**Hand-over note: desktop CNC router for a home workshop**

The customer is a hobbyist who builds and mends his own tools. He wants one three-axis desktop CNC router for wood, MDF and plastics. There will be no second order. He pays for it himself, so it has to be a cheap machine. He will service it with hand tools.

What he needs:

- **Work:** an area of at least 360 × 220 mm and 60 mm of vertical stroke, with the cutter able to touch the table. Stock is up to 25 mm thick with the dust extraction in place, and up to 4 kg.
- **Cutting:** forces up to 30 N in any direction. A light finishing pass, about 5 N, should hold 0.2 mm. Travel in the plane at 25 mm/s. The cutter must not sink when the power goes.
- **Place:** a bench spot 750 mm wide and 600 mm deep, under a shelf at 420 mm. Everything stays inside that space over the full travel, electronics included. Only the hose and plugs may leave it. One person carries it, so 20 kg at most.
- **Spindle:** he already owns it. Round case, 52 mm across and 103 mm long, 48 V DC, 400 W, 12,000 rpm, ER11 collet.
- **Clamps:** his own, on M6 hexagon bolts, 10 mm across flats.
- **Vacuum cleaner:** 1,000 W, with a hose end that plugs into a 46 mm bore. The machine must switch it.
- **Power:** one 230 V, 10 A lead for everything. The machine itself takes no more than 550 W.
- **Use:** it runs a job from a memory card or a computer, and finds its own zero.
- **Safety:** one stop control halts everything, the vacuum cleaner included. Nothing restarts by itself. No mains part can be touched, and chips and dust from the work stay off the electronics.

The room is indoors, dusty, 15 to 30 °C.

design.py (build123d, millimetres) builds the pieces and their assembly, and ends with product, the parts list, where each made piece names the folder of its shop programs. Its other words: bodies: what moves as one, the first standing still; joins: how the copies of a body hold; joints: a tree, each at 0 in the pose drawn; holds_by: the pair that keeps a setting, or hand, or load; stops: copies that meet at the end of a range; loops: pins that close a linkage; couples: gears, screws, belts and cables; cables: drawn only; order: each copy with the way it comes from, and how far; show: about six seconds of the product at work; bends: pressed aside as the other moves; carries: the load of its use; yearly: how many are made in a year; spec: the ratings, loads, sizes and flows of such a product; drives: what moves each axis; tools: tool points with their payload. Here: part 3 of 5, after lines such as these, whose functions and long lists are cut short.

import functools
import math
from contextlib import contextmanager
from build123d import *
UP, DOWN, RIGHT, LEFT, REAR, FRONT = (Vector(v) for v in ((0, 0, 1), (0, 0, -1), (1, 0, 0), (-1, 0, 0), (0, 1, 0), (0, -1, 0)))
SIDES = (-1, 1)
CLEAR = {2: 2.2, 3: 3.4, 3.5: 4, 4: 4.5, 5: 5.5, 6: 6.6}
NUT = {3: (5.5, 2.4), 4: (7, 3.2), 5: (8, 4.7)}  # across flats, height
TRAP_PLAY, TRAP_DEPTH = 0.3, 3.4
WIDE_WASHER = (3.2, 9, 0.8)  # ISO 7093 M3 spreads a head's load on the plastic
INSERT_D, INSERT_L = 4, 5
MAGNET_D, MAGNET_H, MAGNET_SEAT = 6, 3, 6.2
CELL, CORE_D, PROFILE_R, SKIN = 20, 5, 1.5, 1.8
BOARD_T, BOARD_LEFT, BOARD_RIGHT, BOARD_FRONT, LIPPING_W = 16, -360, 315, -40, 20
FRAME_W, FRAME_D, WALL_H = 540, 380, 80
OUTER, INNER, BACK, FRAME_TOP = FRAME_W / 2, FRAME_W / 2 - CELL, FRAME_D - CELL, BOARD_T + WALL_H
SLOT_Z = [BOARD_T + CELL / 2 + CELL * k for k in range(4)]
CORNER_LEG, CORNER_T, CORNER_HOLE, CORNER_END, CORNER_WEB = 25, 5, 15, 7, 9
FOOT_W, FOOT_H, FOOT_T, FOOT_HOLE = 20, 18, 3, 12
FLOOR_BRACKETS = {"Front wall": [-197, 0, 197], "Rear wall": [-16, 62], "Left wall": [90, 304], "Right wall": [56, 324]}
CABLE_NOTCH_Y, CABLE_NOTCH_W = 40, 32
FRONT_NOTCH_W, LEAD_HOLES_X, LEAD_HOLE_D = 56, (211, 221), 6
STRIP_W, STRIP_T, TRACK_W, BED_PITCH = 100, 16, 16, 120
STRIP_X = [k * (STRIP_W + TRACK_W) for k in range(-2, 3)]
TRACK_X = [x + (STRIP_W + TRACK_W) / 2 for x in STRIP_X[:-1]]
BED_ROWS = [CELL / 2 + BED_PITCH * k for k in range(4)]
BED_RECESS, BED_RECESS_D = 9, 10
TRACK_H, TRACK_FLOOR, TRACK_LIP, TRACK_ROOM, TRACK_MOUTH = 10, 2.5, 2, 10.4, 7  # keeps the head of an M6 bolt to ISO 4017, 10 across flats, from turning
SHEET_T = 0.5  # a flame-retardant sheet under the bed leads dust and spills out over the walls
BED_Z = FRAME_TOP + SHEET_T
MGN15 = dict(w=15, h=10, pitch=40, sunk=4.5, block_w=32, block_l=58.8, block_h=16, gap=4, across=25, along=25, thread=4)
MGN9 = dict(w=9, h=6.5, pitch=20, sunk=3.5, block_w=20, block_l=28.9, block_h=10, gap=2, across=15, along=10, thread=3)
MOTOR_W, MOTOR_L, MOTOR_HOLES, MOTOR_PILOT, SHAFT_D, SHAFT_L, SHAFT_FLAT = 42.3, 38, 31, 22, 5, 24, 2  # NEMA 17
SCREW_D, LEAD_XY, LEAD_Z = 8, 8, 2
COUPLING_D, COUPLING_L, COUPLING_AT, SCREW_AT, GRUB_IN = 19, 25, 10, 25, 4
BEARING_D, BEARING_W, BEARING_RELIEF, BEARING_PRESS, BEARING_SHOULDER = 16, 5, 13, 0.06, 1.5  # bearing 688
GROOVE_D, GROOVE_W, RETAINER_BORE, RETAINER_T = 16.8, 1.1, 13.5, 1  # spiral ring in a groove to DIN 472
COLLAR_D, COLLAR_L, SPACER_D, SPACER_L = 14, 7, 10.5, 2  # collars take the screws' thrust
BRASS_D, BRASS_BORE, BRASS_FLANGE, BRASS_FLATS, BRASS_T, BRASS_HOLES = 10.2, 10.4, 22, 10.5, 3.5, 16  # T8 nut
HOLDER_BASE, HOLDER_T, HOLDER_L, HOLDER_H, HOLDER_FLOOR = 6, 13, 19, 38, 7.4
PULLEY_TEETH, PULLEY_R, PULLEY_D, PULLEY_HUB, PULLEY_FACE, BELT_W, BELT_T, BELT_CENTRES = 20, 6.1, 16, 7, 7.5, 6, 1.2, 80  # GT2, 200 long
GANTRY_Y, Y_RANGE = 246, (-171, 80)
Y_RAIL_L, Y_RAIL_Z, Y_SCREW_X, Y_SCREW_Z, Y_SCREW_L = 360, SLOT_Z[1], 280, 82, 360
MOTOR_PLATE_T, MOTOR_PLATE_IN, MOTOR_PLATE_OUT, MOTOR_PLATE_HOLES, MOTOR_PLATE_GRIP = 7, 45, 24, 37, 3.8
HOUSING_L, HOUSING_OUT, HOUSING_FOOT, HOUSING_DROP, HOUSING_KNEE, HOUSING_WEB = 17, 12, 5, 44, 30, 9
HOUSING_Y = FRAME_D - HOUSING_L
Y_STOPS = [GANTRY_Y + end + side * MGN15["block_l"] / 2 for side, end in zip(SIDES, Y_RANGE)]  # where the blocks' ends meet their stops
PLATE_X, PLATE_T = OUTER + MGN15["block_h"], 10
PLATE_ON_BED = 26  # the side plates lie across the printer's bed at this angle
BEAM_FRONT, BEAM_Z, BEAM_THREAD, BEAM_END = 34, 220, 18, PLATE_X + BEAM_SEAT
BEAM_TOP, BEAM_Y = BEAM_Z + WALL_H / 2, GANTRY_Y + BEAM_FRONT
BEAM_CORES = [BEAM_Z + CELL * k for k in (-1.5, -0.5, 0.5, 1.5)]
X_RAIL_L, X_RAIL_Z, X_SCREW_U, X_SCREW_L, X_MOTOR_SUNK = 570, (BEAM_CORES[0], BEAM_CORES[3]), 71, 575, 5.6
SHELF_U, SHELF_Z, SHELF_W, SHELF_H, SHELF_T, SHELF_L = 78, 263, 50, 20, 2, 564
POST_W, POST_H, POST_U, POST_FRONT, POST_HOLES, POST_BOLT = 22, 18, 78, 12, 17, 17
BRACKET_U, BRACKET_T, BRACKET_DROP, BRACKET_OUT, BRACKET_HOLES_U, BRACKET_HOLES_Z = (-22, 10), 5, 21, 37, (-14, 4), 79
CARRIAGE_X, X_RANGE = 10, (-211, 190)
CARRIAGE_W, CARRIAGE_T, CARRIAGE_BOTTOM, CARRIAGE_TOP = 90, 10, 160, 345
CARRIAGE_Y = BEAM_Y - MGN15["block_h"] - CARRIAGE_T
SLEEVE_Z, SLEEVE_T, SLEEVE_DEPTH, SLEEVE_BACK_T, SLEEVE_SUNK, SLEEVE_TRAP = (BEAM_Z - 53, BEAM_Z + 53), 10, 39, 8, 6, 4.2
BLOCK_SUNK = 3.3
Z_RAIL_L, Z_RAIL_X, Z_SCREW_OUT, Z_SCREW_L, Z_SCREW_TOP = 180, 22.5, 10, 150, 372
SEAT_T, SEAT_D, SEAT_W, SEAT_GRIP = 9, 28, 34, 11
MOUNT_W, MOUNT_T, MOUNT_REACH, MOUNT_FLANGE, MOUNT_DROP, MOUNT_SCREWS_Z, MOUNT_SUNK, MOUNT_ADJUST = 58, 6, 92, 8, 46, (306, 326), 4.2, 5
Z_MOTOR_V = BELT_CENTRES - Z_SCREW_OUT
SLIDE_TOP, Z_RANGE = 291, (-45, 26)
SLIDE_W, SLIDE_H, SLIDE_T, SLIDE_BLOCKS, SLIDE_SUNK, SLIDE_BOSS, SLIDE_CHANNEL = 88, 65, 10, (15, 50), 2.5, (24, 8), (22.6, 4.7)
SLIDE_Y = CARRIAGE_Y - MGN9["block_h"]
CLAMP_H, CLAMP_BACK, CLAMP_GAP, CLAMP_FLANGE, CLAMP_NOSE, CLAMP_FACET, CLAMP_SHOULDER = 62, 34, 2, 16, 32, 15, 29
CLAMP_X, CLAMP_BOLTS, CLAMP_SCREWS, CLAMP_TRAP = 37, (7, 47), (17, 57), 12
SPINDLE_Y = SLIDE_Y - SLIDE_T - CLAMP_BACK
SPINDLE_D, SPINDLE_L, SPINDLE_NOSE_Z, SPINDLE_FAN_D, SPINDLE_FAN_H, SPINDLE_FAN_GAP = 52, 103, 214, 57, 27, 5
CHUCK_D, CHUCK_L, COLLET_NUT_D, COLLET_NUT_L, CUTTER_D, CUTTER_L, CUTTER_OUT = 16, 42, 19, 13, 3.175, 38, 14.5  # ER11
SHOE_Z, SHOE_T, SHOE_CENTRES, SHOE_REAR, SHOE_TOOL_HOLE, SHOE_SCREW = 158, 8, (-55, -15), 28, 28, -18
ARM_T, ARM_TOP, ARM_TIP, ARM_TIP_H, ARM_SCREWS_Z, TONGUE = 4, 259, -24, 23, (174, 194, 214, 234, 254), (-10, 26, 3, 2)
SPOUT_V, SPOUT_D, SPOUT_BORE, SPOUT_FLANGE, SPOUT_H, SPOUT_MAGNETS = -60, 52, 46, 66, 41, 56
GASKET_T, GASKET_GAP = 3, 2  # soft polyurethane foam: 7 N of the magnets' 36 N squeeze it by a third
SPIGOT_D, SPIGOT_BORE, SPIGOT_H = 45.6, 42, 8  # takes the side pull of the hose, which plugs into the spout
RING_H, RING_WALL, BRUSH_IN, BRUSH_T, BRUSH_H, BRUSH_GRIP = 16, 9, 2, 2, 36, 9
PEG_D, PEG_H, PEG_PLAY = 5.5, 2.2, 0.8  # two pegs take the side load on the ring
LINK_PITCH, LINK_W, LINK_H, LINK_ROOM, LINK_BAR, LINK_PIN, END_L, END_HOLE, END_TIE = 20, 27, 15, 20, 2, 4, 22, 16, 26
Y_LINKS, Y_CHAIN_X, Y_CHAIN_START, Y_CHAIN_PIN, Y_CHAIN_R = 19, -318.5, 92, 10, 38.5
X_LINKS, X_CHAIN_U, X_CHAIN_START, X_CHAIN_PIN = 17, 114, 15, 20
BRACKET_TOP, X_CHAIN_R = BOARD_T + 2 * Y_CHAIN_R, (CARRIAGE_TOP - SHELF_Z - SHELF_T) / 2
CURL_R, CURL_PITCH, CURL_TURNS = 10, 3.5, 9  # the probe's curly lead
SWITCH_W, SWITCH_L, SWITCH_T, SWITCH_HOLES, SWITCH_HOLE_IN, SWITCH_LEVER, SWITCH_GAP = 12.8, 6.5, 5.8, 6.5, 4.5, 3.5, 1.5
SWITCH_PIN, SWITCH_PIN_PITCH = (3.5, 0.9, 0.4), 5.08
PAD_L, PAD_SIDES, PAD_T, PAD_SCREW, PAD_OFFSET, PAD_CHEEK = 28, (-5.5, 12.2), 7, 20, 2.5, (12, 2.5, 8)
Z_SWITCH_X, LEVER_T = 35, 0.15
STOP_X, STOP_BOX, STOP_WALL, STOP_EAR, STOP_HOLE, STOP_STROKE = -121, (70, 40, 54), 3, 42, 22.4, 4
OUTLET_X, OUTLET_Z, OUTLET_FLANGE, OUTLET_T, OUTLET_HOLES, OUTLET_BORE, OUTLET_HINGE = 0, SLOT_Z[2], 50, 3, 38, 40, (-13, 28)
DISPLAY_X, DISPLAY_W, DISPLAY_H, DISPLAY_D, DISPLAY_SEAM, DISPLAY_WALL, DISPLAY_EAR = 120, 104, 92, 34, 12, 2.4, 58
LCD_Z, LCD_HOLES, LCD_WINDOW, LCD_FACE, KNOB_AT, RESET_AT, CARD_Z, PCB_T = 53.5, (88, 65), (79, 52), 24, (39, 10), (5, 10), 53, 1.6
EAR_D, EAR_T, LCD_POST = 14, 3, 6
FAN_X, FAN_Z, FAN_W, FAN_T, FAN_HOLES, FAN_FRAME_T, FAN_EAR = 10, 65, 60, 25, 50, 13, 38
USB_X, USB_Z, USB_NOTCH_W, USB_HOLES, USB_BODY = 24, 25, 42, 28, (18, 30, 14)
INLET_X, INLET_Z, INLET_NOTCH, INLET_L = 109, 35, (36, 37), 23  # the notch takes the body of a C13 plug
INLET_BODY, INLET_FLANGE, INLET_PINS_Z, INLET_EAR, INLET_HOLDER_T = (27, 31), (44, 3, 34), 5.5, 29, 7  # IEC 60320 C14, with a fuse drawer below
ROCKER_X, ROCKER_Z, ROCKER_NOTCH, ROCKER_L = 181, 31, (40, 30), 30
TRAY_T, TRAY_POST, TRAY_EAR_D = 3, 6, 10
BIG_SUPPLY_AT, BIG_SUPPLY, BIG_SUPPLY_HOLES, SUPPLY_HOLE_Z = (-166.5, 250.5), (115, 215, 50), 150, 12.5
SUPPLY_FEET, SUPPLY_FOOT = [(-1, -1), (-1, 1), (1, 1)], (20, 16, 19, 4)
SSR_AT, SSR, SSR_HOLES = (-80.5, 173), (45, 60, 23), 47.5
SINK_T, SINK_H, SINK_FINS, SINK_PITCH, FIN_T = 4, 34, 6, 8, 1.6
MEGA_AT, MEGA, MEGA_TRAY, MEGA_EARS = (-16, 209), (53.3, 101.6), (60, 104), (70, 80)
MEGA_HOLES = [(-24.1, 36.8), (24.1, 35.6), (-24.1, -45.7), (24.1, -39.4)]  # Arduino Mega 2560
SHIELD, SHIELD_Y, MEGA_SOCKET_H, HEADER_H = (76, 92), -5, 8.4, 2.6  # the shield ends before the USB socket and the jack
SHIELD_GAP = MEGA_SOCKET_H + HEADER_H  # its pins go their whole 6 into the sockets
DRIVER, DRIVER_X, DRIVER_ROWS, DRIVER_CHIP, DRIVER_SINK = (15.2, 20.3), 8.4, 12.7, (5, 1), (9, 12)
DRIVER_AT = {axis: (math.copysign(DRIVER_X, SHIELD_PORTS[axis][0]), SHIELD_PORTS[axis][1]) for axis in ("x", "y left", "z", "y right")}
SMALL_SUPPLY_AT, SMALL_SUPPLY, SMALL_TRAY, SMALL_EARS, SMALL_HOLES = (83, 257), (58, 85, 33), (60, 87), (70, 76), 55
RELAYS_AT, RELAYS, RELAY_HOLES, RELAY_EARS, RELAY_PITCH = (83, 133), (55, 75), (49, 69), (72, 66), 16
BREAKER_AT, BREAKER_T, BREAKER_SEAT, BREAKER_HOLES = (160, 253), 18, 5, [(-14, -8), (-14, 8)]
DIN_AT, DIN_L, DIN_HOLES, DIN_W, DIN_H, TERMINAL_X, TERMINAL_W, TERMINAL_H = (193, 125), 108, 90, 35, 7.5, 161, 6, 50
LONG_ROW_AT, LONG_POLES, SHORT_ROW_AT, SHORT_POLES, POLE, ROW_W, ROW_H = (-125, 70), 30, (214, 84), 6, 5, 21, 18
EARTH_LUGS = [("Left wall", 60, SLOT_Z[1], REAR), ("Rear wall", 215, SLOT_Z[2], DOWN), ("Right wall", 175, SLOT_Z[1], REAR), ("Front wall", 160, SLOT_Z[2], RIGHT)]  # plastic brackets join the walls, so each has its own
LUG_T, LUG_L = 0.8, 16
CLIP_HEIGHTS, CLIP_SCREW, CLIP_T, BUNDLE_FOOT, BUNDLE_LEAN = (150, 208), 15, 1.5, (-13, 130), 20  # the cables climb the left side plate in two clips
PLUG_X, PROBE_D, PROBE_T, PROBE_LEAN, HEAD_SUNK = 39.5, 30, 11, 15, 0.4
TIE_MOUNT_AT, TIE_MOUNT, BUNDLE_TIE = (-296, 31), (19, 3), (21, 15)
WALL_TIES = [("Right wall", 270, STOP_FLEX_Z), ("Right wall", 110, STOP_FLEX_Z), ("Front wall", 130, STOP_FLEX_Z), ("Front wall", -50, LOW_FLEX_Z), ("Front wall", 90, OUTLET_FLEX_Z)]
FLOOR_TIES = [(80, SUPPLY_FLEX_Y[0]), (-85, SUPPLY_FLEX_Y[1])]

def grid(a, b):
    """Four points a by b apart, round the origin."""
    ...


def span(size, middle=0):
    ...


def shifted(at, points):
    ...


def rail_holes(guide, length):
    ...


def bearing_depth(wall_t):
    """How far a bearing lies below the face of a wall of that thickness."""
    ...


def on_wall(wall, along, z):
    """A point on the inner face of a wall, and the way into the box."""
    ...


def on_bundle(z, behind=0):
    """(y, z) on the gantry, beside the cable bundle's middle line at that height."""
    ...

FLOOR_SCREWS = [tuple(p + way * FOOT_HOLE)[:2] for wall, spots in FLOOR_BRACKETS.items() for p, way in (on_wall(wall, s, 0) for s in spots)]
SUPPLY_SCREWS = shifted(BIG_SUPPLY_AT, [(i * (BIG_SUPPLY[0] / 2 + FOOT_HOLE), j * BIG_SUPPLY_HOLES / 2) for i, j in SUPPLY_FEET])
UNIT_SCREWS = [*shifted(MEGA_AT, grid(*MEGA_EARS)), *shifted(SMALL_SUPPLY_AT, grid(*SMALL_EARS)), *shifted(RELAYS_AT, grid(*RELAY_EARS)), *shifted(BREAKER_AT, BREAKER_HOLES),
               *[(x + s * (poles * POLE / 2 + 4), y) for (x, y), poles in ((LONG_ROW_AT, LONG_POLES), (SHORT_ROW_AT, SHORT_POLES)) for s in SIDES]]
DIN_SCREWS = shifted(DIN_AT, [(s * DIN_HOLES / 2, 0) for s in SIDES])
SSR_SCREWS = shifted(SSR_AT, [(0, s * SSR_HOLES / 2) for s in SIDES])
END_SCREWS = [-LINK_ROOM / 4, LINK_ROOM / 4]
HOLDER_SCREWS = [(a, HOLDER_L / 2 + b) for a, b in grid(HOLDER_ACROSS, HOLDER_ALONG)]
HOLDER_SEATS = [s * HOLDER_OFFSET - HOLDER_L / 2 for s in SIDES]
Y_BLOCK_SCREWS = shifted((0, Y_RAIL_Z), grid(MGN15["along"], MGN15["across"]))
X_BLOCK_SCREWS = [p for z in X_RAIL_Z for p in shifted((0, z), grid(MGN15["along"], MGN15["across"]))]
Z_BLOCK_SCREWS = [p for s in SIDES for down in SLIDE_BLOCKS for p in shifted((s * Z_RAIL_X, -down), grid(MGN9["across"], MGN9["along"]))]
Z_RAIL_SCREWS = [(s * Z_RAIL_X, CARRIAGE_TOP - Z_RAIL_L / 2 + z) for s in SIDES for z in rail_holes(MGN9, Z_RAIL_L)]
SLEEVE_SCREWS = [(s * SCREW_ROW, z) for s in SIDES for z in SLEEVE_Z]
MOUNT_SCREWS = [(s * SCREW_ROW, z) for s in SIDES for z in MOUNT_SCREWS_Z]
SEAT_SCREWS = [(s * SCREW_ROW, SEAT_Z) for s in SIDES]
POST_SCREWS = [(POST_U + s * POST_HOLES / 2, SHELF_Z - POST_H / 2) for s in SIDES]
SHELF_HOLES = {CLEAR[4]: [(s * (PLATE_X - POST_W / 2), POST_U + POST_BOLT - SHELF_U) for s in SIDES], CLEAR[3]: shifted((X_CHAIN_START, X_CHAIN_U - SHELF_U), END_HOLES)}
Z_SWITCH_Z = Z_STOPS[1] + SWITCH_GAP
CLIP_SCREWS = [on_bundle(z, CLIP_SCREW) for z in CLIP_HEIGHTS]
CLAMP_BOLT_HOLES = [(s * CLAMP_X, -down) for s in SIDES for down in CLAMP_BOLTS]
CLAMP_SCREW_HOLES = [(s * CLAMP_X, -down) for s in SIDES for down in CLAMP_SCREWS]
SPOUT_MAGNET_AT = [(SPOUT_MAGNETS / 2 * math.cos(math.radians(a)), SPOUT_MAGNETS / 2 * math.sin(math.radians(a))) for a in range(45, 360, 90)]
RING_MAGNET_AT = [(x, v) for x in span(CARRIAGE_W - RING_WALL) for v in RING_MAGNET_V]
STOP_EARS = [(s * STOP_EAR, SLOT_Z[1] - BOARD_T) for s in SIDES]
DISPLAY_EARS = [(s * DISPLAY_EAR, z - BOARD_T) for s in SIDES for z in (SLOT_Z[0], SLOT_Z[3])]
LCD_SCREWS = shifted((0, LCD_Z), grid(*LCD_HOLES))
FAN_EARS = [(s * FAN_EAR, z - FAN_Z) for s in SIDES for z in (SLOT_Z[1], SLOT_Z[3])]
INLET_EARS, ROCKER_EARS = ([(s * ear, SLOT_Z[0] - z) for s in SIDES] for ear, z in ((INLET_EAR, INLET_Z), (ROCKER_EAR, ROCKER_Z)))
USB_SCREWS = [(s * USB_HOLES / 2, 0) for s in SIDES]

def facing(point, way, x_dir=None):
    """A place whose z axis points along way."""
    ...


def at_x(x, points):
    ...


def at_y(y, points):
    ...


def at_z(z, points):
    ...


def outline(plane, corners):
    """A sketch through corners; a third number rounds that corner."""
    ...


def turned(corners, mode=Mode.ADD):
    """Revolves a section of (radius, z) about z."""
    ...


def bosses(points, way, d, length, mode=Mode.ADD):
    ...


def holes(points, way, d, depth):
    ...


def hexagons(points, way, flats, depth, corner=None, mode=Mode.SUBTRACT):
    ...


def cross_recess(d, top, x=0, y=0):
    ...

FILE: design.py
def countersunk_screw(d, length):
    with BuildPart() as screw:
        turned([(0, -length), (0.4 * d, -length), (d / 2, 0.1 * d - length), (d / 2, -0.62 * d), (1.12 * d, 0), (0, 0)])
        hexagons([(0, 0, 0)], DOWN, (d + 1) / 2, 0.44 * d)
    return screw.part


def tapping_screw(d, length):
    with BuildPart() as screw:
        turned([(0, -length), (0.1 * d, -length), (d / 2, 0.8 * d - length), (d / 2, 0), (0.95 * d, 0), (0.95 * d, 0.48 * d), (0.62 * d, 0.83 * d), (0, 0.83 * d)])
        cross_recess(d, 0.83 * d)
    return screw.part


def wood_screw(d, length):
    with BuildPart() as screw:
        turned([(0, -length), (0.04 * d, -length), (d / 2, 1.2 * d - length), (d / 2, -d / 2), (d, 0), (0, 0)])
        cross_recess(d, 0)
    return screw.part


def set_screw(d, length):
    with BuildPart() as screw:
        turned([(0, -length), (0.38 * d, -length), (d / 2, 0.12 * d - length), (d / 2, 0), (0, 0)])
        hexagons([(0, 0, 0)], DOWN, d / 2, 0.39 * length)
    return screw.part


def nut(d):
    with BuildPart() as part:
        hexagons([(0, 0, 0)], UP, *NUT[d], corner=RIGHT, mode=Mode.ADD)
        holes([(0, 0, 0)], UP, d, NUT[d][1])
    return part.part


def slot_nut(d):
    """Slides along x in a slot whose face lies at z = 0."""
    half = [(2.9, -0.5), (2.9, -SKIN), (5, -SKIN), (5, -3.4), (3.8, -4.6)]
    with BuildPart() as part:
        extrude(outline(Plane.YZ, half + [(-u, v) for u, v in reversed(half)]), 4, both=True)
        holes([(0, 0, 0)], DOWN, d, 5)
    return part.part


def make_insert():
    with BuildPart() as insert:
        turned([(1.5, 0), (INSERT_D / 2, 0), (INSERT_D / 2, -INSERT_L), (1.5, -INSERT_L)])
    return insert.part


def make_magnet():
    with BuildPart() as magnet:
        bosses([(0, 0, 0)], UP, MAGNET_D, MAGNET_H)
        chamfer(magnet.edges().filter_by(GeomType.CIRCLE), 0.2)
    return magnet.part


# ---------------------------------------------------------------- where each copy lies, what it moves with, and the order of assembly
# Set screws, and all screws and nuts on the gantry, the carriage and the slide, go in with a removable threadlocker that is safe on plastics

PLACES, BODIES, JOINS, ORDER, SLOT_NUTS = {}, {"frame": []}, [], [], {}
bench = {"body": "frame", "steps": ORDER}


@contextmanager
def working(**on):
    before = dict(bench)
    bench.update(on)
    yield
    bench.update(before)


@contextmanager
def group(name, way=None, travel=60, **how):
    """What is put inside is built aside, and goes in as one."""
    steps = []
    with working(steps=steps):
        yield
    bench["steps"] += [{"group": name, "steps": steps}, {"put": ["@" + name], **({"from": way, "travel": travel} if way else how)}]


def place(piece, places, body=None):
    known = PLACES.setdefault(piece, [])
    names = [f"{piece}-{len(known) + k + 1}" for k in range(len(places))]
    known += places
    BODIES.setdefault(body or bench["body"], []).extend(names)
    return names


def step(names, way=None, travel=40, **how):
    bench["steps"].append({"put": names, **({"from": way, "travel": travel} if way else {}), **how})
    return names


def put(piece, places, way=None, travel=40, body=None, **how):
    return step(place(piece, places if isinstance(places, list) else [places], body), way, travel, **how)


def unit(fixed, moving, at, body, way, travel=50):
    """The standing and the moving part of a bought unit."""
    return step(place(fixed, [at]) + place(moving, [at], body), way, travel)


def join(names, to, how):
    JOINS.extend([name, to, how] for name in names)


def screws(piece, points, way, grip=0, body=None, brought=None):
    """Screws whose heads bear grip beyond the points, on the side that way points to. Under an overhang they are brought in from the side."""
    length, places = float(piece.rpartition("x")[2]) + 2, [facing(p + way * grip, way) for p in points]
    return put(piece, places, body=body, path=[way * 2 * length, brought]) if brought else put(piece, places, way, length, body)


def washed_screws(piece, points, way, grip=0):
    """Screws on wide washers."""
    put("Washer M3", [facing(p + way * grip, way) for p in points], way, 10)
    screws(piece, points, way, grip + WIDE_WASHER[2])


def nuts(size, points, way, corner=UP):
    """Nuts that bear on the points and come from way."""
    return put(f"Nut M{size}", [facing(p, way, corner) for p in points], way, 15)


def profile(piece, at, name=None):
    """A profile, and the step in which its slot nuts slide in from one end."""
    names = put(piece, at, UP)
    along = Plane(at).x_dir
    SLOT_NUTS[name or piece] = (step([], along, 2 * BEAM_END), along, bench["body"])
    return names


def slot_screws(piece, holder, points, way, grip, brought=None, kind="Slot nut"):
    """Screws into slot nuts behind points on a profile's face."""
    waiting, along, body = SLOT_NUTS[holder]
    waiting += place(f"{kind} M{piece.rpartition('M')[2][0]}", [facing(p, way, along) for p in points], body)
    return screws(piece, points, way, grip, brought=brought)


def within(at, points):
    return [(at * Location(Vector(p))).position for p in points]


def on_board(points, piece="Tapping screw 3.5x16", grip=TRAY_T):
    return screws(piece, at_z(BOARD_T, points), UP, grip)


def on_floor(at, lift=0):
    return Pos(*at, BOARD_T + lift)


def fit_rail(piece, holder, at, length):
    put(piece, at, Plane(at).z_dir)
    slot_screws("Cap screw M3x10", holder, within(at, [(x, 0, 0) for x in rail_holes(MGN15, length)]), Plane(at).z_dir, MGN15["h"] - MGN15["sunk"])


def fit_brass_nut(piece, at):
    """A brass nut and its two screws, in a bore that starts at this place."""
    plane = Plane(at)
    names = put(piece, at, -plane.z_dir)
    flange = within(at, [(0, y, 0) for y in span(BRASS_HOLES)])
    nuts(3, [p + plane.z_dir * HOLDER_L for p in flange], plane.z_dir, plane.x_dir)
    screws("Cap screw M3x25", flange, -plane.z_dir, BRASS_T)
    return names


def fit_bearing(at, housing, body):
    """A 688 bearing, pressed in along the place's z axis. The shoulder takes its thrust one way, the ring the other."""
    outer, inner = unit("Bearing outer ring", "Bearing inner ring", at, body, -Plane(at).z_dir, 20)
    join([outer], housing, "press")
    put("Retaining ring", at * Pos(0, 0, -RETAINER_T), in_place="wound")


def fit_set_screw(piece, at, radius, body):
    """A set screw along the place's y axis, whose tip bears at that radius."""
    way = Plane(at).y_dir
    screws(piece, [at.position], way, radius + float(piece.rpartition("x")[2]), body)


def fit_coupling(motor, body):
    put("Coupling", motor * Pos(0, 0, COUPLING_AT), Plane(motor).z_dir, body=body)
    fit_set_screw("Set screw M4x6", motor * Pos(0, 0, COUPLING_AT + GRUB_IN), SHAFT_FLAT, body)


def fit_lead_screw(piece, motor, bearing, length, body):
    """Threaded in from the far end, through bearing, spacer, collar and nuts, into the coupling. A second collar closes behind the bearing."""
    along = Plane(motor).z_dir
    collars = [bearing * Pos(0, 0, z) for z in (-SPACER_L - COLLAR_L, BEARING_W + SPACER_L)]
    put("Spacer", bearing * Pos(0, 0, -SPACER_L), -along, 15, body)
    put("Collar", collars[0], -along, 15, body)
    put(piece, motor * Pos(0, 0, SCREW_AT), along, length + 20, body)
    fit_set_screw("Set screw M4x5", motor * Pos(0, 0, COUPLING_AT + COUPLING_L - GRUB_IN), SCREW_D / 2, body)
    put("Spacer", bearing * Pos(0, 0, BEARING_W), along, 20, body)
    put("Collar", collars[1], along, 20, body)
    for collar in collars:
        fit_set_screw("Set screw M3x3", collar * Pos(0, 0, COLLAR_L / 2), SCREW_D / 2, body)


def fit_switch(at, way):
    step(place("Homing switch", [at]) + place("Switch lever", [at]), way, 20)
    screws("Tapping screw 2x10", within(at, [(-SWITCH_HOLE_IN, y, SWITCH_T / 2) for y in span(SWITCH_HOLES)]), way, SWITCH_T / 2)


def on_pad(at):
    return at * Pos(0, PAD_OFFSET, PAD_T)


def fit_switch_pad(at, holder):
    way = Plane(at).z_dir
    put("Switch pad", at, way, 20)
    slot_screws("Button screw M5x12", holder, within(at, [(-PAD_SCREW, 0, 0)]), way, PAD_T)
    fit_switch(on_pad(at), way)


# The frame
put("Baseboard", Location())
join(put("Lipping", Pos((BOARD_LEFT + BOARD_RIGHT) / 2, BOARD_FRONT + LIPPING_W / 2, BOARD_T / 2), FRONT), "Baseboard-1", "glue")
HAND = {-1: "Left", 1: "Right"}
with group("Walls and brackets", UP, 100):
    for side, hand in HAND.items():
        with group(f"{hand} wall with rail", UP, 100):
            profile(f"{hand} wall", on_floor((side * (OUTER - CELL / 2), FRAME_D / 2)) * Rot(0, 0, 90))
            fit_rail("Y rail", f"{hand} wall", facing((side * OUTER, HOUSING_Y - Y_RAIL_L / 2, Y_RAIL_Z), RIGHT * side, REAR), Y_RAIL_L)
            put("Y block", facing((side * OUTER, GANTRY_Y, Y_RAIL_Z), RIGHT * side, REAR), REAR, 180, "gantry")
            if side < 0:
                put("Left liner", on_floor((CELL / 2 - OUTER, CABLE_NOTCH_Y)) * Rot(0, 0, 90), DOWN)
    for name, y in (("Front wall", CELL / 2), ("Rear wall", FRAME_D - CELL / 2)):
        with group(f"{name} with nuts", UP, 100):
            profile(name, on_floor((0, y)))
            if name == "Front wall":
                put("Front liner", on_floor((STOP_X, y)), DOWN)
    for turn, (x, y) in enumerate(((-INNER, CELL), (INNER, CELL), (INNER, BACK), (-INNER, BACK))):
        put("Corner bracket" if turn else "Short corner bracket", Pos(x, y, SLOT_Z[3]) * Rot(0, 0, 90 * turn), UP, 90)
        for name, along in (("Front wall" if y == CELL else "Rear wall", x - math.copysign(CORNER_HOLE, x)), ("Left wall" if x < 0 else "Right wall", y + (CORNER_HOLE if y == CELL else -CORNER_HOLE))):
            slot_screws("Button screw M5x10", name, [on_wall(name, along, z)[0] for z in SLOT_Z[0 if turn else 1:]], on_wall(name, 0, 0)[1], CORNER_T)
    for name, spots in FLOOR_BRACKETS.items():
        inward = on_wall(name, 0, 0)[1]
        put("Floor bracket", [facing(on_wall(name, s, BOARD_T)[0], UP, inward) for s in spots], UP, 90)
        slot_screws("Button screw M5x8", name, [on_wall(name, s, SLOT_Z[0])[0] for s in spots], inward, FOOT_T)
on_board(FLOOR_SCREWS)
join(put("Tie mount", on_floor(TIE_MOUNT_AT), UP, 20), "Baseboard-1", "glue")

# Y motors and the screws' bearings
Y_MOTORS = {side: facing((side * Y_SCREW_X, -MOTOR_PLATE_T, Y_SCREW_Z), REAR, LEFT) for side in SIDES}
Y_BEARINGS = {side: facing((side * Y_SCREW_X, HOUSING_Y + bearing_depth(HOUSING_WEB), Y_SCREW_Z), REAR, UP * side) for side in SIDES}
for side, hand in HAND.items():
    screw_body = f"{hand.lower()} y screw"
    with group(f"{hand} bearing", RIGHT * side):
        fit_bearing(Y_BEARINGS[side], put(f"{hand} bearing housing", Pos(side * Y_SCREW_X, HOUSING_Y, Y_SCREW_Z))[0], screw_body)
    slot_screws("Button screw M5x10", f"{hand} wall", [Vector(side * OUTER, HOUSING_Y + HOUSING_L / 2, z) for z in SLOT_Z[1:3]], RIGHT * side, HOUSING_FOOT)
    with group(f"{hand} Y drive", FRONT, 90):
        put(f"{hand} motor plate", Pos(side * Y_SCREW_X, 0, Y_SCREW_Z))
        unit("Stepper", "Stepper rotor", Y_MOTORS[side], screw_body, FRONT)
        screws("Cap screw M3x8", within(Y_MOTORS[side], grid(MOTOR_HOLES, MOTOR_HOLES)), REAR, MOTOR_PLATE_GRIP)
        fit_coupling(Y_MOTORS[side], screw_body)
    slot_screws("Button screw M5x12", "Front wall", [Vector(side * (Y_SCREW_X - MOTOR_PLATE_HOLES), 0, z) for z in SLOT_Z], FRONT, MOTOR_PLATE_T)
# Each Y motor homes on a switch of its own, which squares the gantry; the left one lies over the rail, clear of the cable notch
Y_SWITCHES = {side: facing((side * OUTER, Y_STOPS[0] - SWITCH_GAP, Y_RAIL_Z - side * CELL), RIGHT * side, REAR) for side in SIDES}
for side, hand in HAND.items():
    fit_switch_pad(Y_SWITCHES[side], f"{hand} wall")

# Fittings on the front and rear walls
FAN = facing((FAN_X, BACK - FAN_FRAME_T - FAN_T, FAN_Z), REAR, RIGHT)
USB, INLET, ROCKER = Pos(USB_X, BACK - EAR_T, USB_Z), Pos(INLET_X, BACK, INLET_Z), Pos(ROCKER_X, BACK, ROCKER_Z)
with group("Fan frame with USB socket", FRONT):
    put("Fan frame", Pos(FAN_X, BACK, FAN_Z))
    join(put("Filter mat", facing((FAN_X, BACK, FAN_Z), FRONT), REAR), "Fan frame-1", "press")  # the wall shuts it in
    put("USB socket", USB, FRONT)
    screws("Button screw M3x8", within(USB, at_y(0, USB_SCREWS)), REAR, EAR_T)
slot_screws("Button screw M5x8", "Rear wall", at_y(BACK, shifted((FAN_X, FAN_Z), FAN_EARS)), FRONT, EAR_T)
unit("Fan", "Fan rotor", FAN, "fan", FRONT)
screws("Tapping screw 3.5x32", within(FAN, grid(FAN_HOLES, FAN_HOLES)), FRONT)
put("Mains inlet", INLET, FRONT)
put("Inlet holder", INLET, FRONT)
slot_screws("Button screw M5x12", "Rear wall", within(INLET, at_y(0, INLET_EARS)), FRONT, INLET_HOLDER_T)
with group("Mains switch in its holder", FRONT):
    put("Rocker holder", ROCKER)
    join(unit("Mains switch", "Mains rocker", ROCKER, "mains rocker", REAR)[:1], "Rocker holder-1", "snap")
slot_screws("Button screw M5x8", "Rear wall", within(ROCKER, at_y(0, ROCKER_EARS)), FRONT, EAR_T)
for name, along, z, tail in EARTH_LUGS:
    point, inward = on_wall(name, along, z)
    put("Earth lug", facing(point, inward, tail), inward, 15)
    slot_screws("Button screw M5x6", name, [point], inward, LUG_T)
FLEX_MOUNTS = [facing(point, inward, inward.cross(UP)) for point, inward in (on_wall(*tie) for tie in WALL_TIES)] + [on_floor(at) for at in FLOOR_TIES]
for at, holder in zip(FLEX_MOUNTS, [wall_name for wall_name, _, _ in WALL_TIES] + ["Baseboard"] * len(FLOOR_TIES)):
    mount = put("Tie mount", at, Plane(at).z_dir, 20)
    join(mount, f"{holder}-1", "glue")
    join(put("Flex tie", at * Pos(0, 0, TIE_MOUNT[1] - 1), in_place="tied"), mount[0], "tie")
join(put("Grommet", [facing((x, 0, SLOT_Z[0]), REAR) for x in LEAD_HOLES_X], FRONT, 25), "Front wall-1", "snap")
STOP = on_floor((STOP_X, -STOP_BOX[1] / 2), STOP_BOX[2])
with group("Stop button in its box", FRONT):
    put("Stop box", on_floor((STOP_X, 0)))
    put("Stop contacts", STOP, DOWN, 60)
    unit("Stop actuator", "Stop mushroom", STOP, "stop button", UP)
slot_screws("Button screw M5x8", "Front wall", at_y(0, shifted((STOP_X, BOARD_T), STOP_EARS)), FRONT, EAR_T)
unit("Outlet", "Outlet flap", Pos(OUTLET_X, 0, OUTLET_Z), "flap", FRONT, 80)

slot_screws("Button screw M3x8", "Front wall", at_y(0, shifted((OUTLET_X, OUTLET_Z), grid(OUTLET_HOLES, 2 * CELL))), FRONT, OUTLET_T)
DISPLAY = on_floor((DISPLAY_X, 0))
KNOB = facing(within(DISPLAY, at_y(-DISPLAY_D - 1, [KNOB_AT]))[0], FRONT)
put("Display back", DISPLAY, FRONT)
slot_screws("Button screw M5x8", "Front wall", within(DISPLAY, at_y(0, DISPLAY_EARS)), FRONT, EAR_T)
put("Display", DISPLAY, FRONT)
put("Display cover", DISPLAY, FRONT)
screws("Tapping screw 2.9x25", within(DISPLAY, at_y(0, LCD_SCREWS)), FRONT, DISPLAY_D)
put("Knob", KNOB, FRONT, body="knob")
join(put("SD card", DISPLAY * Pos(-28, 3.6 - LCD_FACE, CARD_Z), LEFT, 28), "Display-1", "press")  # held by the springs of its contacts

# The electronics bay
with group("48 V supply on its holders", UP, 90):
    put("Spindle supply", on_floor(BIG_SUPPLY_AT))
    for i, j in SUPPLY_FEET:
        foot = Vector(BIG_SUPPLY_AT[0] + i * BIG_SUPPLY[0] / 2, BIG_SUPPLY_AT[1] + j * BIG_SUPPLY_HOLES / 2, BOARD_T)
        put("Supply holder", facing(foot, UP, RIGHT * i), RIGHT * i)
        screws("Button screw M4x8", [foot + UP * SUPPLY_HOLE_Z], RIGHT * i, SUPPLY_FOOT[3])
with group("12 V supply on its tray", UP, 90):
    put("Supply tray", on_floor(SMALL_SUPPLY_AT))
    put("Logic supply", on_floor(SMALL_SUPPLY_AT, TRAY_T), UP)
    screws("Countersunk screw M3x6", within(on_floor(SMALL_SUPPLY_AT), [(0, y) for y in span(SMALL_HOLES)]), DOWN)
put("Controller tray", on_floor(MEGA_AT), UP, 90)
put("Relay tray", on_floor(RELAYS_AT), UP, 90)
put("Breaker rail", on_floor(BREAKER_AT), UP, 90)
put("Long terminal row", on_floor(LONG_ROW_AT), UP, 90)
put("Short terminal row", on_floor(SHORT_ROW_AT), UP, 90)
on_board(SUPPLY_SCREWS + UNIT_SCREWS)
put("Heat sink", on_floor(SSR_AT), UP, 90)  # the relay loses 3 W at full current, and stays 20 K over the box's air
put("Solid state relay", on_floor(SSR_AT, SINK_T), UP, 90)
on_board(SSR_SCREWS, "Tapping screw 3.5x19", SINK_T + TRAY_T)
join(put("Freewheel diode", on_floor((LONG_ROW_AT[0] - 11 * POLE, LONG_ROW_AT[1] + 5), ROW_H), UP), "Long terminal row-1", "press")  # spring clamps grip its legs
MEGA_LIFT = TRAY_T + TRAY_POST
SHIELD_LIFT = MEGA_LIFT + PCB_T + SHIELD_GAP
put("Controller", on_floor(MEGA_AT, MEGA_LIFT), UP, 90)
put("Board spacer", [on_floor(p, MEGA_LIFT + PCB_T) for p in shifted(MEGA_AT, MEGA_HOLES)], UP, 90)
with group("Shield with its drivers", UP, 90):
    put("Driver shield", on_floor(MEGA_AT, SHIELD_LIFT))
    for at in shifted(MEGA_AT, DRIVER_AT.values()):
        module = put("Driver module", on_floor(at, SHIELD_LIFT + PCB_T), UP, 20)
        join(module, "Driver shield-1", "solder")
        join(put("Driver sink", on_floor(at, SHIELD_LIFT + 2 * PCB_T + HEADER_H + DRIVER_CHIP[1]), UP, 20), module[0], "glue")
on_board(shifted(MEGA_AT, MEGA_HOLES), "Tapping screw 2.9x22", SHIELD_LIFT + PCB_T)
put("Relay module", on_floor(RELAYS_AT, MEGA_LIFT), UP, 90)
on_board(shifted(RELAYS_AT, grid(*RELAY_HOLES)), "Tapping screw 2.9x9.5", MEGA_LIFT + PCB_T)
join(put("Breaker", on_floor(BREAKER_AT), path=[RIGHT * 6, UP * 90]), "Breaker rail-1", "snap")
with group("Mains terminals on their rail", UP, 90):
    put("DIN rail", on_floor(DIN_AT))
    for k, piece in enumerate(["Mains terminal"] * 4 + ["Earth terminal"] * 2):
        join(put(piece, on_floor((TERMINAL_X + k * TERMINAL_W, DIN_AT[1])), UP), "DIN rail-1", "snap")
    for k in (0, 2):  # one bridge joins the live pair, one the neutral pair; spring contacts grip them
        bridge = put("Terminal bridge", on_floor((TERMINAL_X + (k + 0.5) * TERMINAL_W, DIN_AT[1]), TERMINAL_H), UP)
        for pole in (k + 1, k + 2):
            join(bridge, f"Mains terminal-{pole}", "press")
on_board(DIN_SCREWS, "Tapping screw 3.5x13", 1)

# The gantry
X_MOTOR = facing((-PLATE_X - PLATE_T, GANTRY_Y + X_SCREW_U, BEAM_Z), RIGHT, REAR)
X_BEARING = facing((PLATE_X + bearing_depth(PLATE_T), GANTRY_Y + X_SCREW_U, BEAM_Z), RIGHT, REAR)
X_SWITCH = Pos(CARRIAGE_X + X_RANGE[0] - CARRIAGE_W / 2 - SWITCH_GAP, BEAM_Y + CELL / 2, BEAM_TOP)
with working(body="gantry"):
    for side, hand in HAND.items():
        out, plate = RIGHT * side, Pos(side * PLATE_X, GANTRY_Y, 0)
        with group(f"{hand} side of the gantry", out, 80):
            name = put(f"{hand} side plate", plate * Rot(PLATE_ON_BED, 0, 0))[0]
            if side > 0:
                fit_bearing(X_BEARING, name, "x screw")
            else:
                unit("Stepper", "Stepper rotor", X_MOTOR, "x screw", LEFT)
                screws("Cap screw M3x8", within(X_MOTOR, grid(MOTOR_HOLES, MOTOR_HOLES)), RIGHT, PLATE_T - X_MOTOR_SUNK)
                fit_coupling(X_MOTOR, "x screw")
                BRACKET_SCREWS = within(plate, [(0, u, BRACKET_HOLES_Z) for u in BRACKET_HOLES_U])
                nuts(3, [p + out * TRAP_DEPTH for p in BRACKET_SCREWS], -out)
            for k, seat in enumerate(HOLDER_SEATS):
                holder = facing((side * Y_SCREW_X, GANTRY_Y + seat, Y_SCREW_Z), REAR, out)
                with group(f"{hand} nut holder {k + 1}", -out, 30):
                    put("Nut holder", holder)
                    fit_brass_nut("Y screw nut", holder)
                    nuts(3, within(holder, at_x(HOLDER_BASE - HOLDER_FLOOR, HOLDER_SCREWS)), -out, REAR)
                screws("Cap screw M3x20", within(holder, at_x(HOLDER_BASE, HOLDER_SCREWS)), out, PLATE_T)
        washed_screws("Cap screw M3x14", within(plate, at_x(0, Y_BLOCK_SCREWS)), out, PLATE_T)
    with group("Beam with rails", UP, 100):
        profile("Beam", Pos(0, BEAM_Y + CELL / 2, BEAM_Z))
        for z in X_RAIL_Z:
            fit_rail("X rail", "Beam", facing((0, BEAM_Y, z), FRONT, RIGHT), X_RAIL_L)
            put("X block", facing((CARRIAGE_X, BEAM_Y, z), FRONT, RIGHT), RIGHT, 320, "carriage")
    for side in SIDES:
        cores = [Vector(side * (PLATE_X + PLATE_T), BEAM_Y + CELL / 2, z) for z in BEAM_CORES]
        put("Washer M6", [facing(p, RIGHT * side) for p in cores], RIGHT * side, 10)
        screws("Cap screw M6x25", cores, RIGHT * side, 1.6)
    fit_switch_pad(X_SWITCH, "Beam")

# The carriage
CARRIAGE = Pos(CARRIAGE_X, CARRIAGE_Y, 0)
Z_AXIS = facing((CARRIAGE_X, CARRIAGE_Y - Z_SCREW_OUT, CARRIAGE_TOP), UP, LEFT)
Z_BEARING = Z_AXIS * Pos(0, 0, -bearing_depth(SEAT_T))
Z_MOTOR = facing((CARRIAGE_X, CARRIAGE_Y + Z_MOTOR_V, CARRIAGE_TOP - MOUNT_T), UP, FRONT)
Z_SWITCH = CARRIAGE * facing((Z_SWITCH_X, -SWITCH_T, Z_SWITCH_Z), REAR, DOWN)
SLEEVE_REAR = CARRIAGE_T + SLEEVE_DEPTH
with working(body="carriage"):
    with group("Carriage front with rails", FRONT):
        put("Carriage front", CARRIAGE)
        for side in SIDES:
            join(put("Insert", [CARRIAGE * facing((side * CARRIAGE_W / 2, CARRIAGE_T / 2, z), RIGHT * side) for z in ARM_SCREWS_Z], RIGHT * side, 10), "Carriage front-1", "press")  # melted in
        nuts(3, within(CARRIAGE, at_y(CARRIAGE_T - TRAP_DEPTH, Z_RAIL_SCREWS + SEAT_SCREWS)), REAR, RIGHT)
        put("Z rail", [CARRIAGE * facing((x, 0, CARRIAGE_TOP - Z_RAIL_L / 2), FRONT, UP) for x in span(2 * Z_RAIL_X)], FRONT)
        screws("Cap screw M3x12", within(CARRIAGE, at_y(0, Z_RAIL_SCREWS)), FRONT, MGN9["h"] - MGN9["sunk"])
    screws("Cap screw M3x10", within(CARRIAGE, at_y(BLOCK_SUNK, X_BLOCK_SCREWS)), FRONT)
    put("Sleeve wall", [CARRIAGE * Pos(0, CARRIAGE_T, z) for z in SLEEVE_Z], REAR, 60)
    with group("Carriage rear with nuts", REAR):
        put("Carriage rear", CARRIAGE * Pos(0, SLEEVE_REAR, BEAM_Z))
        nuts(4, within(CARRIAGE, at_y(SLEEVE_REAR + SLEEVE_BACK_T - SLEEVE_TRAP, SLEEVE_SCREWS)), REAR, RIGHT)
        for k, seat in enumerate(HOLDER_SEATS):
            holder = facing((CARRIAGE_X + seat, GANTRY_Y + X_SCREW_U, BEAM_Z), RIGHT, FRONT)
            with group(f"X nut holder {k + 1}", REAR, 30):
                put("Nut holder", holder)
                fit_brass_nut("X screw nut", holder)
            nuts(3, within(holder, at_x(HOLDER_BASE + SLEEVE_BACK_T - 3, HOLDER_SCREWS)), FRONT, RIGHT)
            screws("Cap screw M3x16", within(holder, at_x(HOLDER_BASE, HOLDER_SCREWS)), REAR, HOLDER_FLOOR)
    screws("Cap screw M4x50", within(CARRIAGE, at_y(SLEEVE_SUNK, SLEEVE_SCREWS)), FRONT)
    with group("Z motor on its mount", REAR):
        put("Z motor mount", CARRIAGE * Pos(0, 0, CARRIAGE_TOP))
        nuts(4, within(CARRIAGE, at_y(CARRIAGE_T + MOUNT_FLANGE - TRAP_DEPTH, MOUNT_SCREWS)), REAR)
        unit("Stepper", "Stepper rotor", Z_MOTOR, "z motor", DOWN)
        washed_screws("Button screw M3x10", within(Z_MOTOR, grid(MOTOR_HOLES, MOTOR_HOLES)), UP, MOUNT_T)
    screws("Cap screw M4x16", within(CARRIAGE, at_y(MOUNT_SUNK, MOUNT_SCREWS)), FRONT)
    for down in SLIDE_BLOCKS:  # each side's blocks go on from the end that has no lug
        put("Z block", CARRIAGE * facing((-Z_RAIL_X, 0, SLIDE_TOP - down), FRONT, UP), body="slide", path=[DOWN * (SLIDE_TOP - down - CARRIAGE_BOTTOM + 15), FRONT * 300])
    put("Z block", [CARRIAGE * facing((Z_RAIL_X, 0, SLIDE_TOP - down), FRONT, UP) for down in SLIDE_BLOCKS], UP, 130, "slide")
    with group("Z bearing", FRONT):
        fit_bearing(Z_BEARING * Rot(180, 0, 0), put("Z bearing seat", Pos(Z_AXIS.position))[0], "z screw")
    screws("Cap screw M3x20", within(CARRIAGE, at_y(0, SEAT_SCREWS)), FRONT, SEAT_GRIP)
    fit_switch(Z_SWITCH, FRONT)
    join(put("Spindle plug", CARRIAGE * Pos(PLUG_X, CARRIAGE_T / 2, CARRIAGE_TOP), UP), "Carriage front-1", "glue")

# The slide, its screw and belt, and the spindle
SLIDE, CLAMP, SPINDLE = Pos(CARRIAGE_X, SLIDE_Y, SLIDE_TOP), Pos(CARRIAGE_X, SPINDLE_Y, SLIDE_TOP), Pos(CARRIAGE_X, SPINDLE_Y, SPINDLE_NOSE_Z)
TOOL_TIP = SPINDLE * Pos(0, 0, -CHUCK_L - CUTTER_OUT)
with working(body="slide"):
    with group("Slide with its nut", FRONT):
        put("Z slide", SLIDE)
        fit_brass_nut("Z screw nut", facing(SLIDE.position, DOWN, REAR))
        nuts(4, within(SLIDE, at_y(-TRAP_DEPTH, CLAMP_SCREW_HOLES)), REAR)
    screws("Button screw M3x10", within(SLIDE, at_y(0, Z_BLOCK_SCREWS)), FRONT, SLIDE_T - SLIDE_SUNK)
Z_COLLAR, PULLEY_Z = Z_BEARING * Pos(0, 0, -BEARING_W - SPACER_L - COLLAR_L), Z_BEARING.position.Z + 2 * SPACER_L
with working(body="z screw"):
    put("Spacer", Z_BEARING * Pos(0, 0, -BEARING_W - SPACER_L), DOWN, 10)
    put("Collar", Z_COLLAR, FRONT)
    put("Z screw", Z_AXIS * Pos(0, 0, Z_SCREW_TOP - Z_SCREW_L - CARRIAGE_TOP), UP, Z_SCREW_L)
    fit_set_screw("Set screw M3x3", Z_COLLAR * Pos(0, 0, COLLAR_L / 2), SCREW_D / 2, None)
    for k in range(2):
        put("Spacer", Z_BEARING * Pos(0, 0, k * SPACER_L), UP)
for piece, at, body, grub, radius in (("Screw pulley", Z_AXIS * Pos(0, 0, PULLEY_Z - CARRIAGE_TOP), "z screw", "Set screw M3x4", SCREW_D / 2), ("Motor pulley", Z_MOTOR * Pos(0, 0, PULLEY_Z - CARRIAGE_TOP + MOUNT_T), "z motor", "Set screw M3x6", SHAFT_FLAT)):
    put(piece, at, UP, body=body)
    fit_set_screw(grub, at * Pos(0, 0, PULLEY_HUB / 2), radius, body)
put("Belt", Pos(CARRIAGE_X, Z_AXIS.position.Y + BELT_CENTRES / 2, PULLEY_Z + PULLEY_HUB + (PULLEY_FACE - BELT_W) / 2), body="carriage", in_place="wound")  # a closed belt, laid over the pulleys with the motor slid forward
with working(body="slide"):
    with group("Clamp saddle with nuts", FRONT):
        put("Clamp saddle", CLAMP)
        nuts(5, within(CLAMP, at_y(CLAMP_BACK - CLAMP_TRAP, CLAMP_BOLT_HOLES)), REAR, RIGHT)
    screws("Countersunk screw M4x45", within(CLAMP, at_y(CLAMP_GAP / 2, CLAMP_SCREW_HOLES)), FRONT)
    unit("Spindle motor", "Spindle rotor", SPINDLE, "spindle", FRONT, 80)
    put("Clamp cap", CLAMP, FRONT)
    put("Washer M5", [facing(p, FRONT) for p in within(CLAMP, at_y(-CLAMP_FLANGE, CLAMP_BOLT_HOLES))], FRONT, 10)
    screws("Cap screw M5x45", within(CLAMP, at_y(-CLAMP_FLANGE, CLAMP_BOLT_HOLES)), FRONT, 1)
for piece in ("Collet", "Collet nut"):
    put(piece, SPINDLE * Pos(0, 0, -CHUCK_L), DOWN, 20, "spindle")

# Lead screws of Y and X
for side, hand in HAND.items():
    fit_lead_screw("Y screw", Y_MOTORS[side], Y_BEARINGS[side], Y_SCREW_L, f"{hand.lower()} y screw")
fit_lead_screw("X screw", X_MOTOR, X_BEARING, X_SCREW_L, "x screw")

# What carries the chains and cables on the gantry
SHELF = Pos(0, GANTRY_Y + SHELF_U, SHELF_Z)
with working(body="gantry"):
    for side in SIDES:
        put("Shelf bracket", Pos(side * (PLATE_X - POST_W / 2), GANTRY_Y + POST_U, SHELF_Z - POST_H / 2), UP)
        through = within(Pos(side * PLATE_X, GANTRY_Y, 0), at_x(0, POST_SCREWS))
        nuts(3, [p + RIGHT * side * PLATE_T for p in through], RIGHT * side, REAR)
        screws("Cap screw M3x35", through, LEFT * side, POST_W)
    put("Chain shelf", SHELF, REAR)
    nuts(4, within(SHELF, at_z(-POST_H, SHELF_HOLES[CLEAR[4]])), DOWN, RIGHT)
    screws("Button screw M4x25", within(SHELF, SHELF_HOLES[CLEAR[4]]), UP, SHELF_T)
    put("Chain bracket", Pos(-PLATE_X - PLATE_T, GANTRY_Y, BRACKET_TOP), LEFT)
    screws("Cap screw M3x14", BRACKET_SCREWS, LEFT, PLATE_T + BRACKET_T)
    left_face = Pos(-PLATE_X - PLATE_T, GANTRY_Y, 0)
    climbing = UP.rotate(Axis.X, -BUNDLE_LEAN)
    put("Cable clip", [left_face * facing((0, *on_bundle(z)), LEFT, climbing) for z in CLIP_HEIGHTS], LEFT)
    nuts(3, within(left_face, at_x(PLATE_T, CLIP_SCREWS)), RIGHT)
    screws("Cap screw M3x14", within(left_face, at_x(0, CLIP_SCREWS)), LEFT, CLIP_T)
    PROBE = facing(X_MOTOR.position + Vector(-MOTOR_L, MOTOR_HOLES / 2, MOTOR_HOLES / 2), LEFT, FRONT) * Rot(0, 0, -PROBE_LEAN)  # parked on a steel screw of the motor
    with group("Probe with its magnet", LEFT):
        put("Touch probe", PROBE)
        PROBE_MAGNET = put("Magnet", PROBE * Pos(0, 0, -HEAD_SUNK), RIGHT, 10)
    join(PROBE_MAGNET, "Touch probe-1", "glue")
    join(PROBE_MAGNET, "Stepper-3", "magnet")
    join(put("Probe clip", PROBE * Pos(0, 0, PROBE_T + 0.5), LEFT), "Touch probe-1", "clamp")


# Drag chains
def chain_shape(links, radius, reach):
    """Pins and link angles of a chain that runs out, turns back over its bend radius and ends at x = reach."""
    def laid(centre):
        def on_path(s):
            turn = min(max(s - centre, 0) / radius, math.pi)
            return min(s, centre) + radius * math.sin(turn) - max(s - centre - math.pi * radius, 0), radius * (1 - math.cos(turn))
        s, pins = 0, [(0, 0)]
        for _ in range(links):
            arc = LINK_PITCH
            for _ in range(6):
                arc *= LINK_PITCH / math.dist(on_path(s + arc), pins[-1])
            s += arc
            pins.append(on_path(s))
        return pins
    centre = (links * LINK_PITCH - math.pi * radius + reach) / 2
    for _ in range(8):
        centre += (reach - laid(centre)[-1][0]) / 2
    pins = laid(centre)
    return pins, [math.degrees(math.atan2(abs(b[1] - a[1]), b[0] - a[0])) for a, b in zip(pins, pins[1:])]


def chain_bends(links, radius, reach):
    angles = [0, *chain_shape(links, radius, reach)[1]]
    return [b - a for a, b in zip(angles, angles[1:])]


CHAINS = {  # fixed pin, links, radius, moving pin's distance from it, the body under it, the body that it feeds
    "y": (facing((Y_CHAIN_X, Y_CHAIN_START, BOARD_T + LINK_H / 2), RIGHT, REAR), Y_LINKS, Y_CHAIN_R, GANTRY_Y + Y_CHAIN_PIN - Y_CHAIN_START, "frame", "gantry"),
    "x": (facing((X_CHAIN_START, GANTRY_Y + X_CHAIN_U, SHELF_Z + SHELF_T + LINK_H / 2), FRONT, RIGHT), X_LINKS, X_CHAIN_R, CARRIAGE_X + X_CHAIN_PIN - X_CHAIN_START, "gantry", "carriage"),
}
LINKS, CHAIN_HINGES, CHAIN_LOOPS = {}, [], []
for axis, (start, links, radius, reach, under, fed) in CHAINS.items():
    pins, angles = chain_shape(links, radius, reach)
    LINKS[axis] = [(f"{axis} link {k + 1}", start * Location(pin, angle)) for k, (pin, angle) in enumerate(zip(pins, angles))]
    head, pin_axis = start * Location(pins[-1], 180), Plane(start).z_dir
    with working(body=under):
        put("Chain foot", start, UP, 20)
        points = within(start, [(-END_HOLE, LINK_BAR - LINK_H / 2, z) for z in END_SCREWS])
        if under == "gantry":
            nuts(3, [p + DOWN * (LINK_BAR + SHELF_T) for p in points], DOWN, RIGHT)
        screws("Countersunk screw M3x8" if under == "gantry" else "Wood screw 3x12", points, UP)
    with working(body=fed):
        put("Chain head", head, UP, 20)
        points = within(head, [(END_HOLE, LINK_H / 2 - LINK_BAR, z) for z in END_SCREWS])
        nuts(3, [p + DOWN * (LINK_BAR + BRACKET_T) for p in points], DOWN, RIGHT)
        screws("Countersunk screw M3x10", points, UP)
    names = [place("Chain link", [at], body)[0] for body, at in LINKS[axis]]
    step(names[::2], in_place="opened")
    step(names[1::2], in_place="opened")
    for parent, (body, at), bend in zip([under, *(body for body, _ in LINKS[axis])], LINKS[axis], chain_bends(links, radius, reach)):
        CHAIN_HINGES.append({"name": body, "type": "hinge", "on": parent, "moves": body, "at": at.position, "axis": pin_axis, "range": [-1 - bend, 32 - bend], "limp": parent != under})
    CHAIN_LOOPS.append({"between": [LINKS[axis][-1][0], fed], "at": head.position, "axis": pin_axis})
for piece, at, body, holder in (("Bundle tie", on_floor(TIE_MOUNT_AT, TIE_MOUNT[1] - 1), "frame", "Tie mount-1"),
                                ("Shelf tie", Pos(X_CHAIN_START - END_TIE, GANTRY_Y + X_CHAIN_U, SHELF_Z), "gantry", "Chain shelf-1"),
                                ("Carriage tie", Pos(CARRIAGE_X + X_CHAIN_PIN - END_TIE, GANTRY_Y + X_CHAIN_U, CARRIAGE_TOP - BRACKET_T), "carriage", "Z motor mount-1")):
    join(put(piece, at, body=body, in_place="tied"), holder, "tie")


# The bed is the box's lid: it is built on its bearers and slid in under the gantry
def bed_screws(holder, y, brought=None):
    """The tracks' screws seat in bare countersinks and their nuts bite through the anodising: tracks and bearers are earthed through the walls."""
    slot_screws("Cap screw M5x12", holder, [Vector(x, y, FRAME_TOP) for x in STRIP_X], UP, SHEET_T + STRIP_T - BED_RECESS, brought)
    slot_screws("Countersunk screw M3x8", holder, [Vector(x, y, FRAME_TOP) for x in TRACK_X], UP, SHEET_T + TRACK_FLOOR, brought, "Earthing nut")


with group("Bed", path=[UP * 36, FRONT * 450]):
    for y in BED_ROWS[1:3]:
        profile("Bed bearer", Pos(0, y, FRAME_TOP - CELL / 2), y)
    put("Bed sheet", Pos(0, 0, FRAME_TOP), UP)
    put("Bed strip", [Pos(x, FRAME_D / 2, BED_Z) for x in STRIP_X[1:-1]], UP)
    put("Outer bed strip", [Pos(STRIP_X[0], FRAME_D / 2, BED_Z) * Rot(0, 0, 180), Pos(STRIP_X[-1], FRAME_D / 2, BED_Z)], UP)
    put("Track", [Pos(x, FRAME_D / 2, BED_Z) * Rot(0, 0, 90) for x in TRACK_X], UP)
    for y in BED_ROWS[1:3]:
        bed_screws(y, y)
bed_screws("Front wall", BED_ROWS[0])
bed_screws("Rear wall", BED_ROWS[3], REAR * 150)

# The dust shoe belongs to the carriage, and keeps its height while the spindle moves
SHOE = Pos(CARRIAGE_X, SPINDLE_Y, SHOE_Z)
GASKET = SHOE * Pos(0, SPOUT_V, SHOE_T)


def magnets(piece, places, way):
    names = put("Magnet", places, way, 10)
    join(names, f"{piece}-1", "glue")
    return names


with working(body="carriage"):
    with group("Dust shoe", FRONT, 150):
        put("Dust plate", SHOE)
        HOLDING = magnets("Dust plate", [GASKET * Pos(*p, GASKET_GAP / 2 - MAGNET_H) for p in SPOUT_MAGNET_AT], UP) + magnets("Dust plate", [SHOE * Pos(p) for p in RING_MAGNET_AT], DOWN)
        for side, hand in HAND.items():
            edge = SHOE * facing((side * CARRIAGE_W / 2, SHOE_SCREW, SHOE_T / 2), RIGHT * side)
            join(put("Insert", edge, RIGHT * side, 10), "Dust plate-1", "press")  # melted in
            put(f"{hand} dust arm", Pos(CARRIAGE_X + side * CARRIAGE_W / 2, SPINDLE_Y, 0), RIGHT * side)
            screws("Button screw M3x8", [edge.position], RIGHT * side, ARM_T)
    for side in SIDES:
        screws("Button screw M3x8", within(CARRIAGE, [(side * CARRIAGE_W / 2, CARRIAGE_T / 2, z) for z in ARM_SCREWS_Z]), RIGHT * side, ARM_T)
    join(put("Cutter", TOOL_TIP, body="spindle", path=[DOWN * (CUTTER_L + 2), FRONT * 300]), "Collet-1", "clamp")  # the nut closes the collet on its taper
    put("Spout gasket", GASKET * Pos(0, 0, (GASKET_GAP - GASKET_T) / 2), UP)
    with group("Spout with magnets", path=[UP * SPIGOT_H, FRONT * 200]):
        put("Dust spout", GASKET * Pos(0, 0, GASKET_GAP))
        HELD = magnets("Dust spout", [GASKET * Pos(*p, GASKET_GAP / 2) for p in SPOUT_MAGNET_AT], DOWN)
    with group("Ring with brush", path=[DOWN * (PEG_H + 0.1), FRONT * 300]):
        put("Brush ring", SHOE)
        HELD = HELD + magnets("Brush ring", [SHOE * Pos(*p, -MAGNET_H) for p in RING_MAGNET_AT], UP)
        join(put("Strip brush", SHOE * Pos(0, 0, BRUSH_GRIP - RING_H), DOWN), "Brush ring-1", "glue")
JOINS += [[held, holding, "magnet"] for held, holding in zip(HELD, HOLDING)]

# ---------------------------------------------------------------- wiring

CABLES = []
MAINS, CORE, STRIPPED = 2.4, 1.4, 14  # a wire of 1 mm2; a core of a thin cable, and its length beyond the sheath
PAST_SCREW = 9  # a switch's lead passes beside the screw that sets its pad
BEND = 3.3  # radius of a bend, in cable diameters
SHEATH = "#2c2c30 plastic"
LIVE, NEUTRAL, EARTH, PLUS, MINUS, GREY, RIBBON = "black plastic", "#24459c plastic", "#a9c424 plastic", "#c0281e plastic", "black plastic", "#b9bcc0 plastic", "#9a9499 plastic"


def run(body, d, *corners, bend=BEND):
    """Points and headings along straight runs with rounded corners."""
    points = [Vector(c) for c in corners]
    ways = [(b - a).normalized() for a, b in zip(points, points[1:])]
    through = [[body, points[0], ways[0]]]
    for point, before, after in zip(points[1:], ways, ways[1:]):
        cut = bend * d * math.tan(math.radians(before.get_angle(after)) / 2)
        through += [[body, point - before * cut, before], [body, point + after * cut, after]]
    return through + [[body, points[-1], ways[-1]]]


def in_chain(axis, across, inward):
    return [[body, (at * Pos(LINK_PITCH / 2, inward, across)).position, Plane(at).x_dir] for body, at in LINKS[axis]]


def cable(d, finish, *stretches):
    CABLES.append({"d": d, "finish": finish, "through": [point for stretch in stretches for point in stretch]})


def fork(body, at, aside=0):
    """The two cores on a switch's outer pins, common and normally closed. Gives the end of the cable's sheath."""
    way, height = Plane(at).x_dir, SWITCH_T / 2
    for side in SIDES:
        start, end = within(at, [(-SWITCH_L - STRIPPED, aside + side * CORE / 2, height + 1.5), (-SWITCH_L - SWITCH_PIN[0], side * SWITCH_PIN_PITCH, height)])
        cable(CORE, GREY, [[body, start, way], [body, end, way]])
    return within(at, [(-SWITCH_L - STRIPPED, aside, height + 1.5)])[0]


def curl(body, at):
    """A curly lead wound about the place's z axis; it starts on the x axis."""
    quarters = [Plane(at * Pos(0, 0, k * CURL_PITCH / 4) * Rot(0, 0, 90 * k)) for k in range(4 * CURL_TURNS + 1)]
    return [[body, q.origin + q.x_dir * CURL_R, q.y_dir] for q in quarters]


def wire(d, finish, *corners):
    cable(d, finish, run("frame", d, *corners))
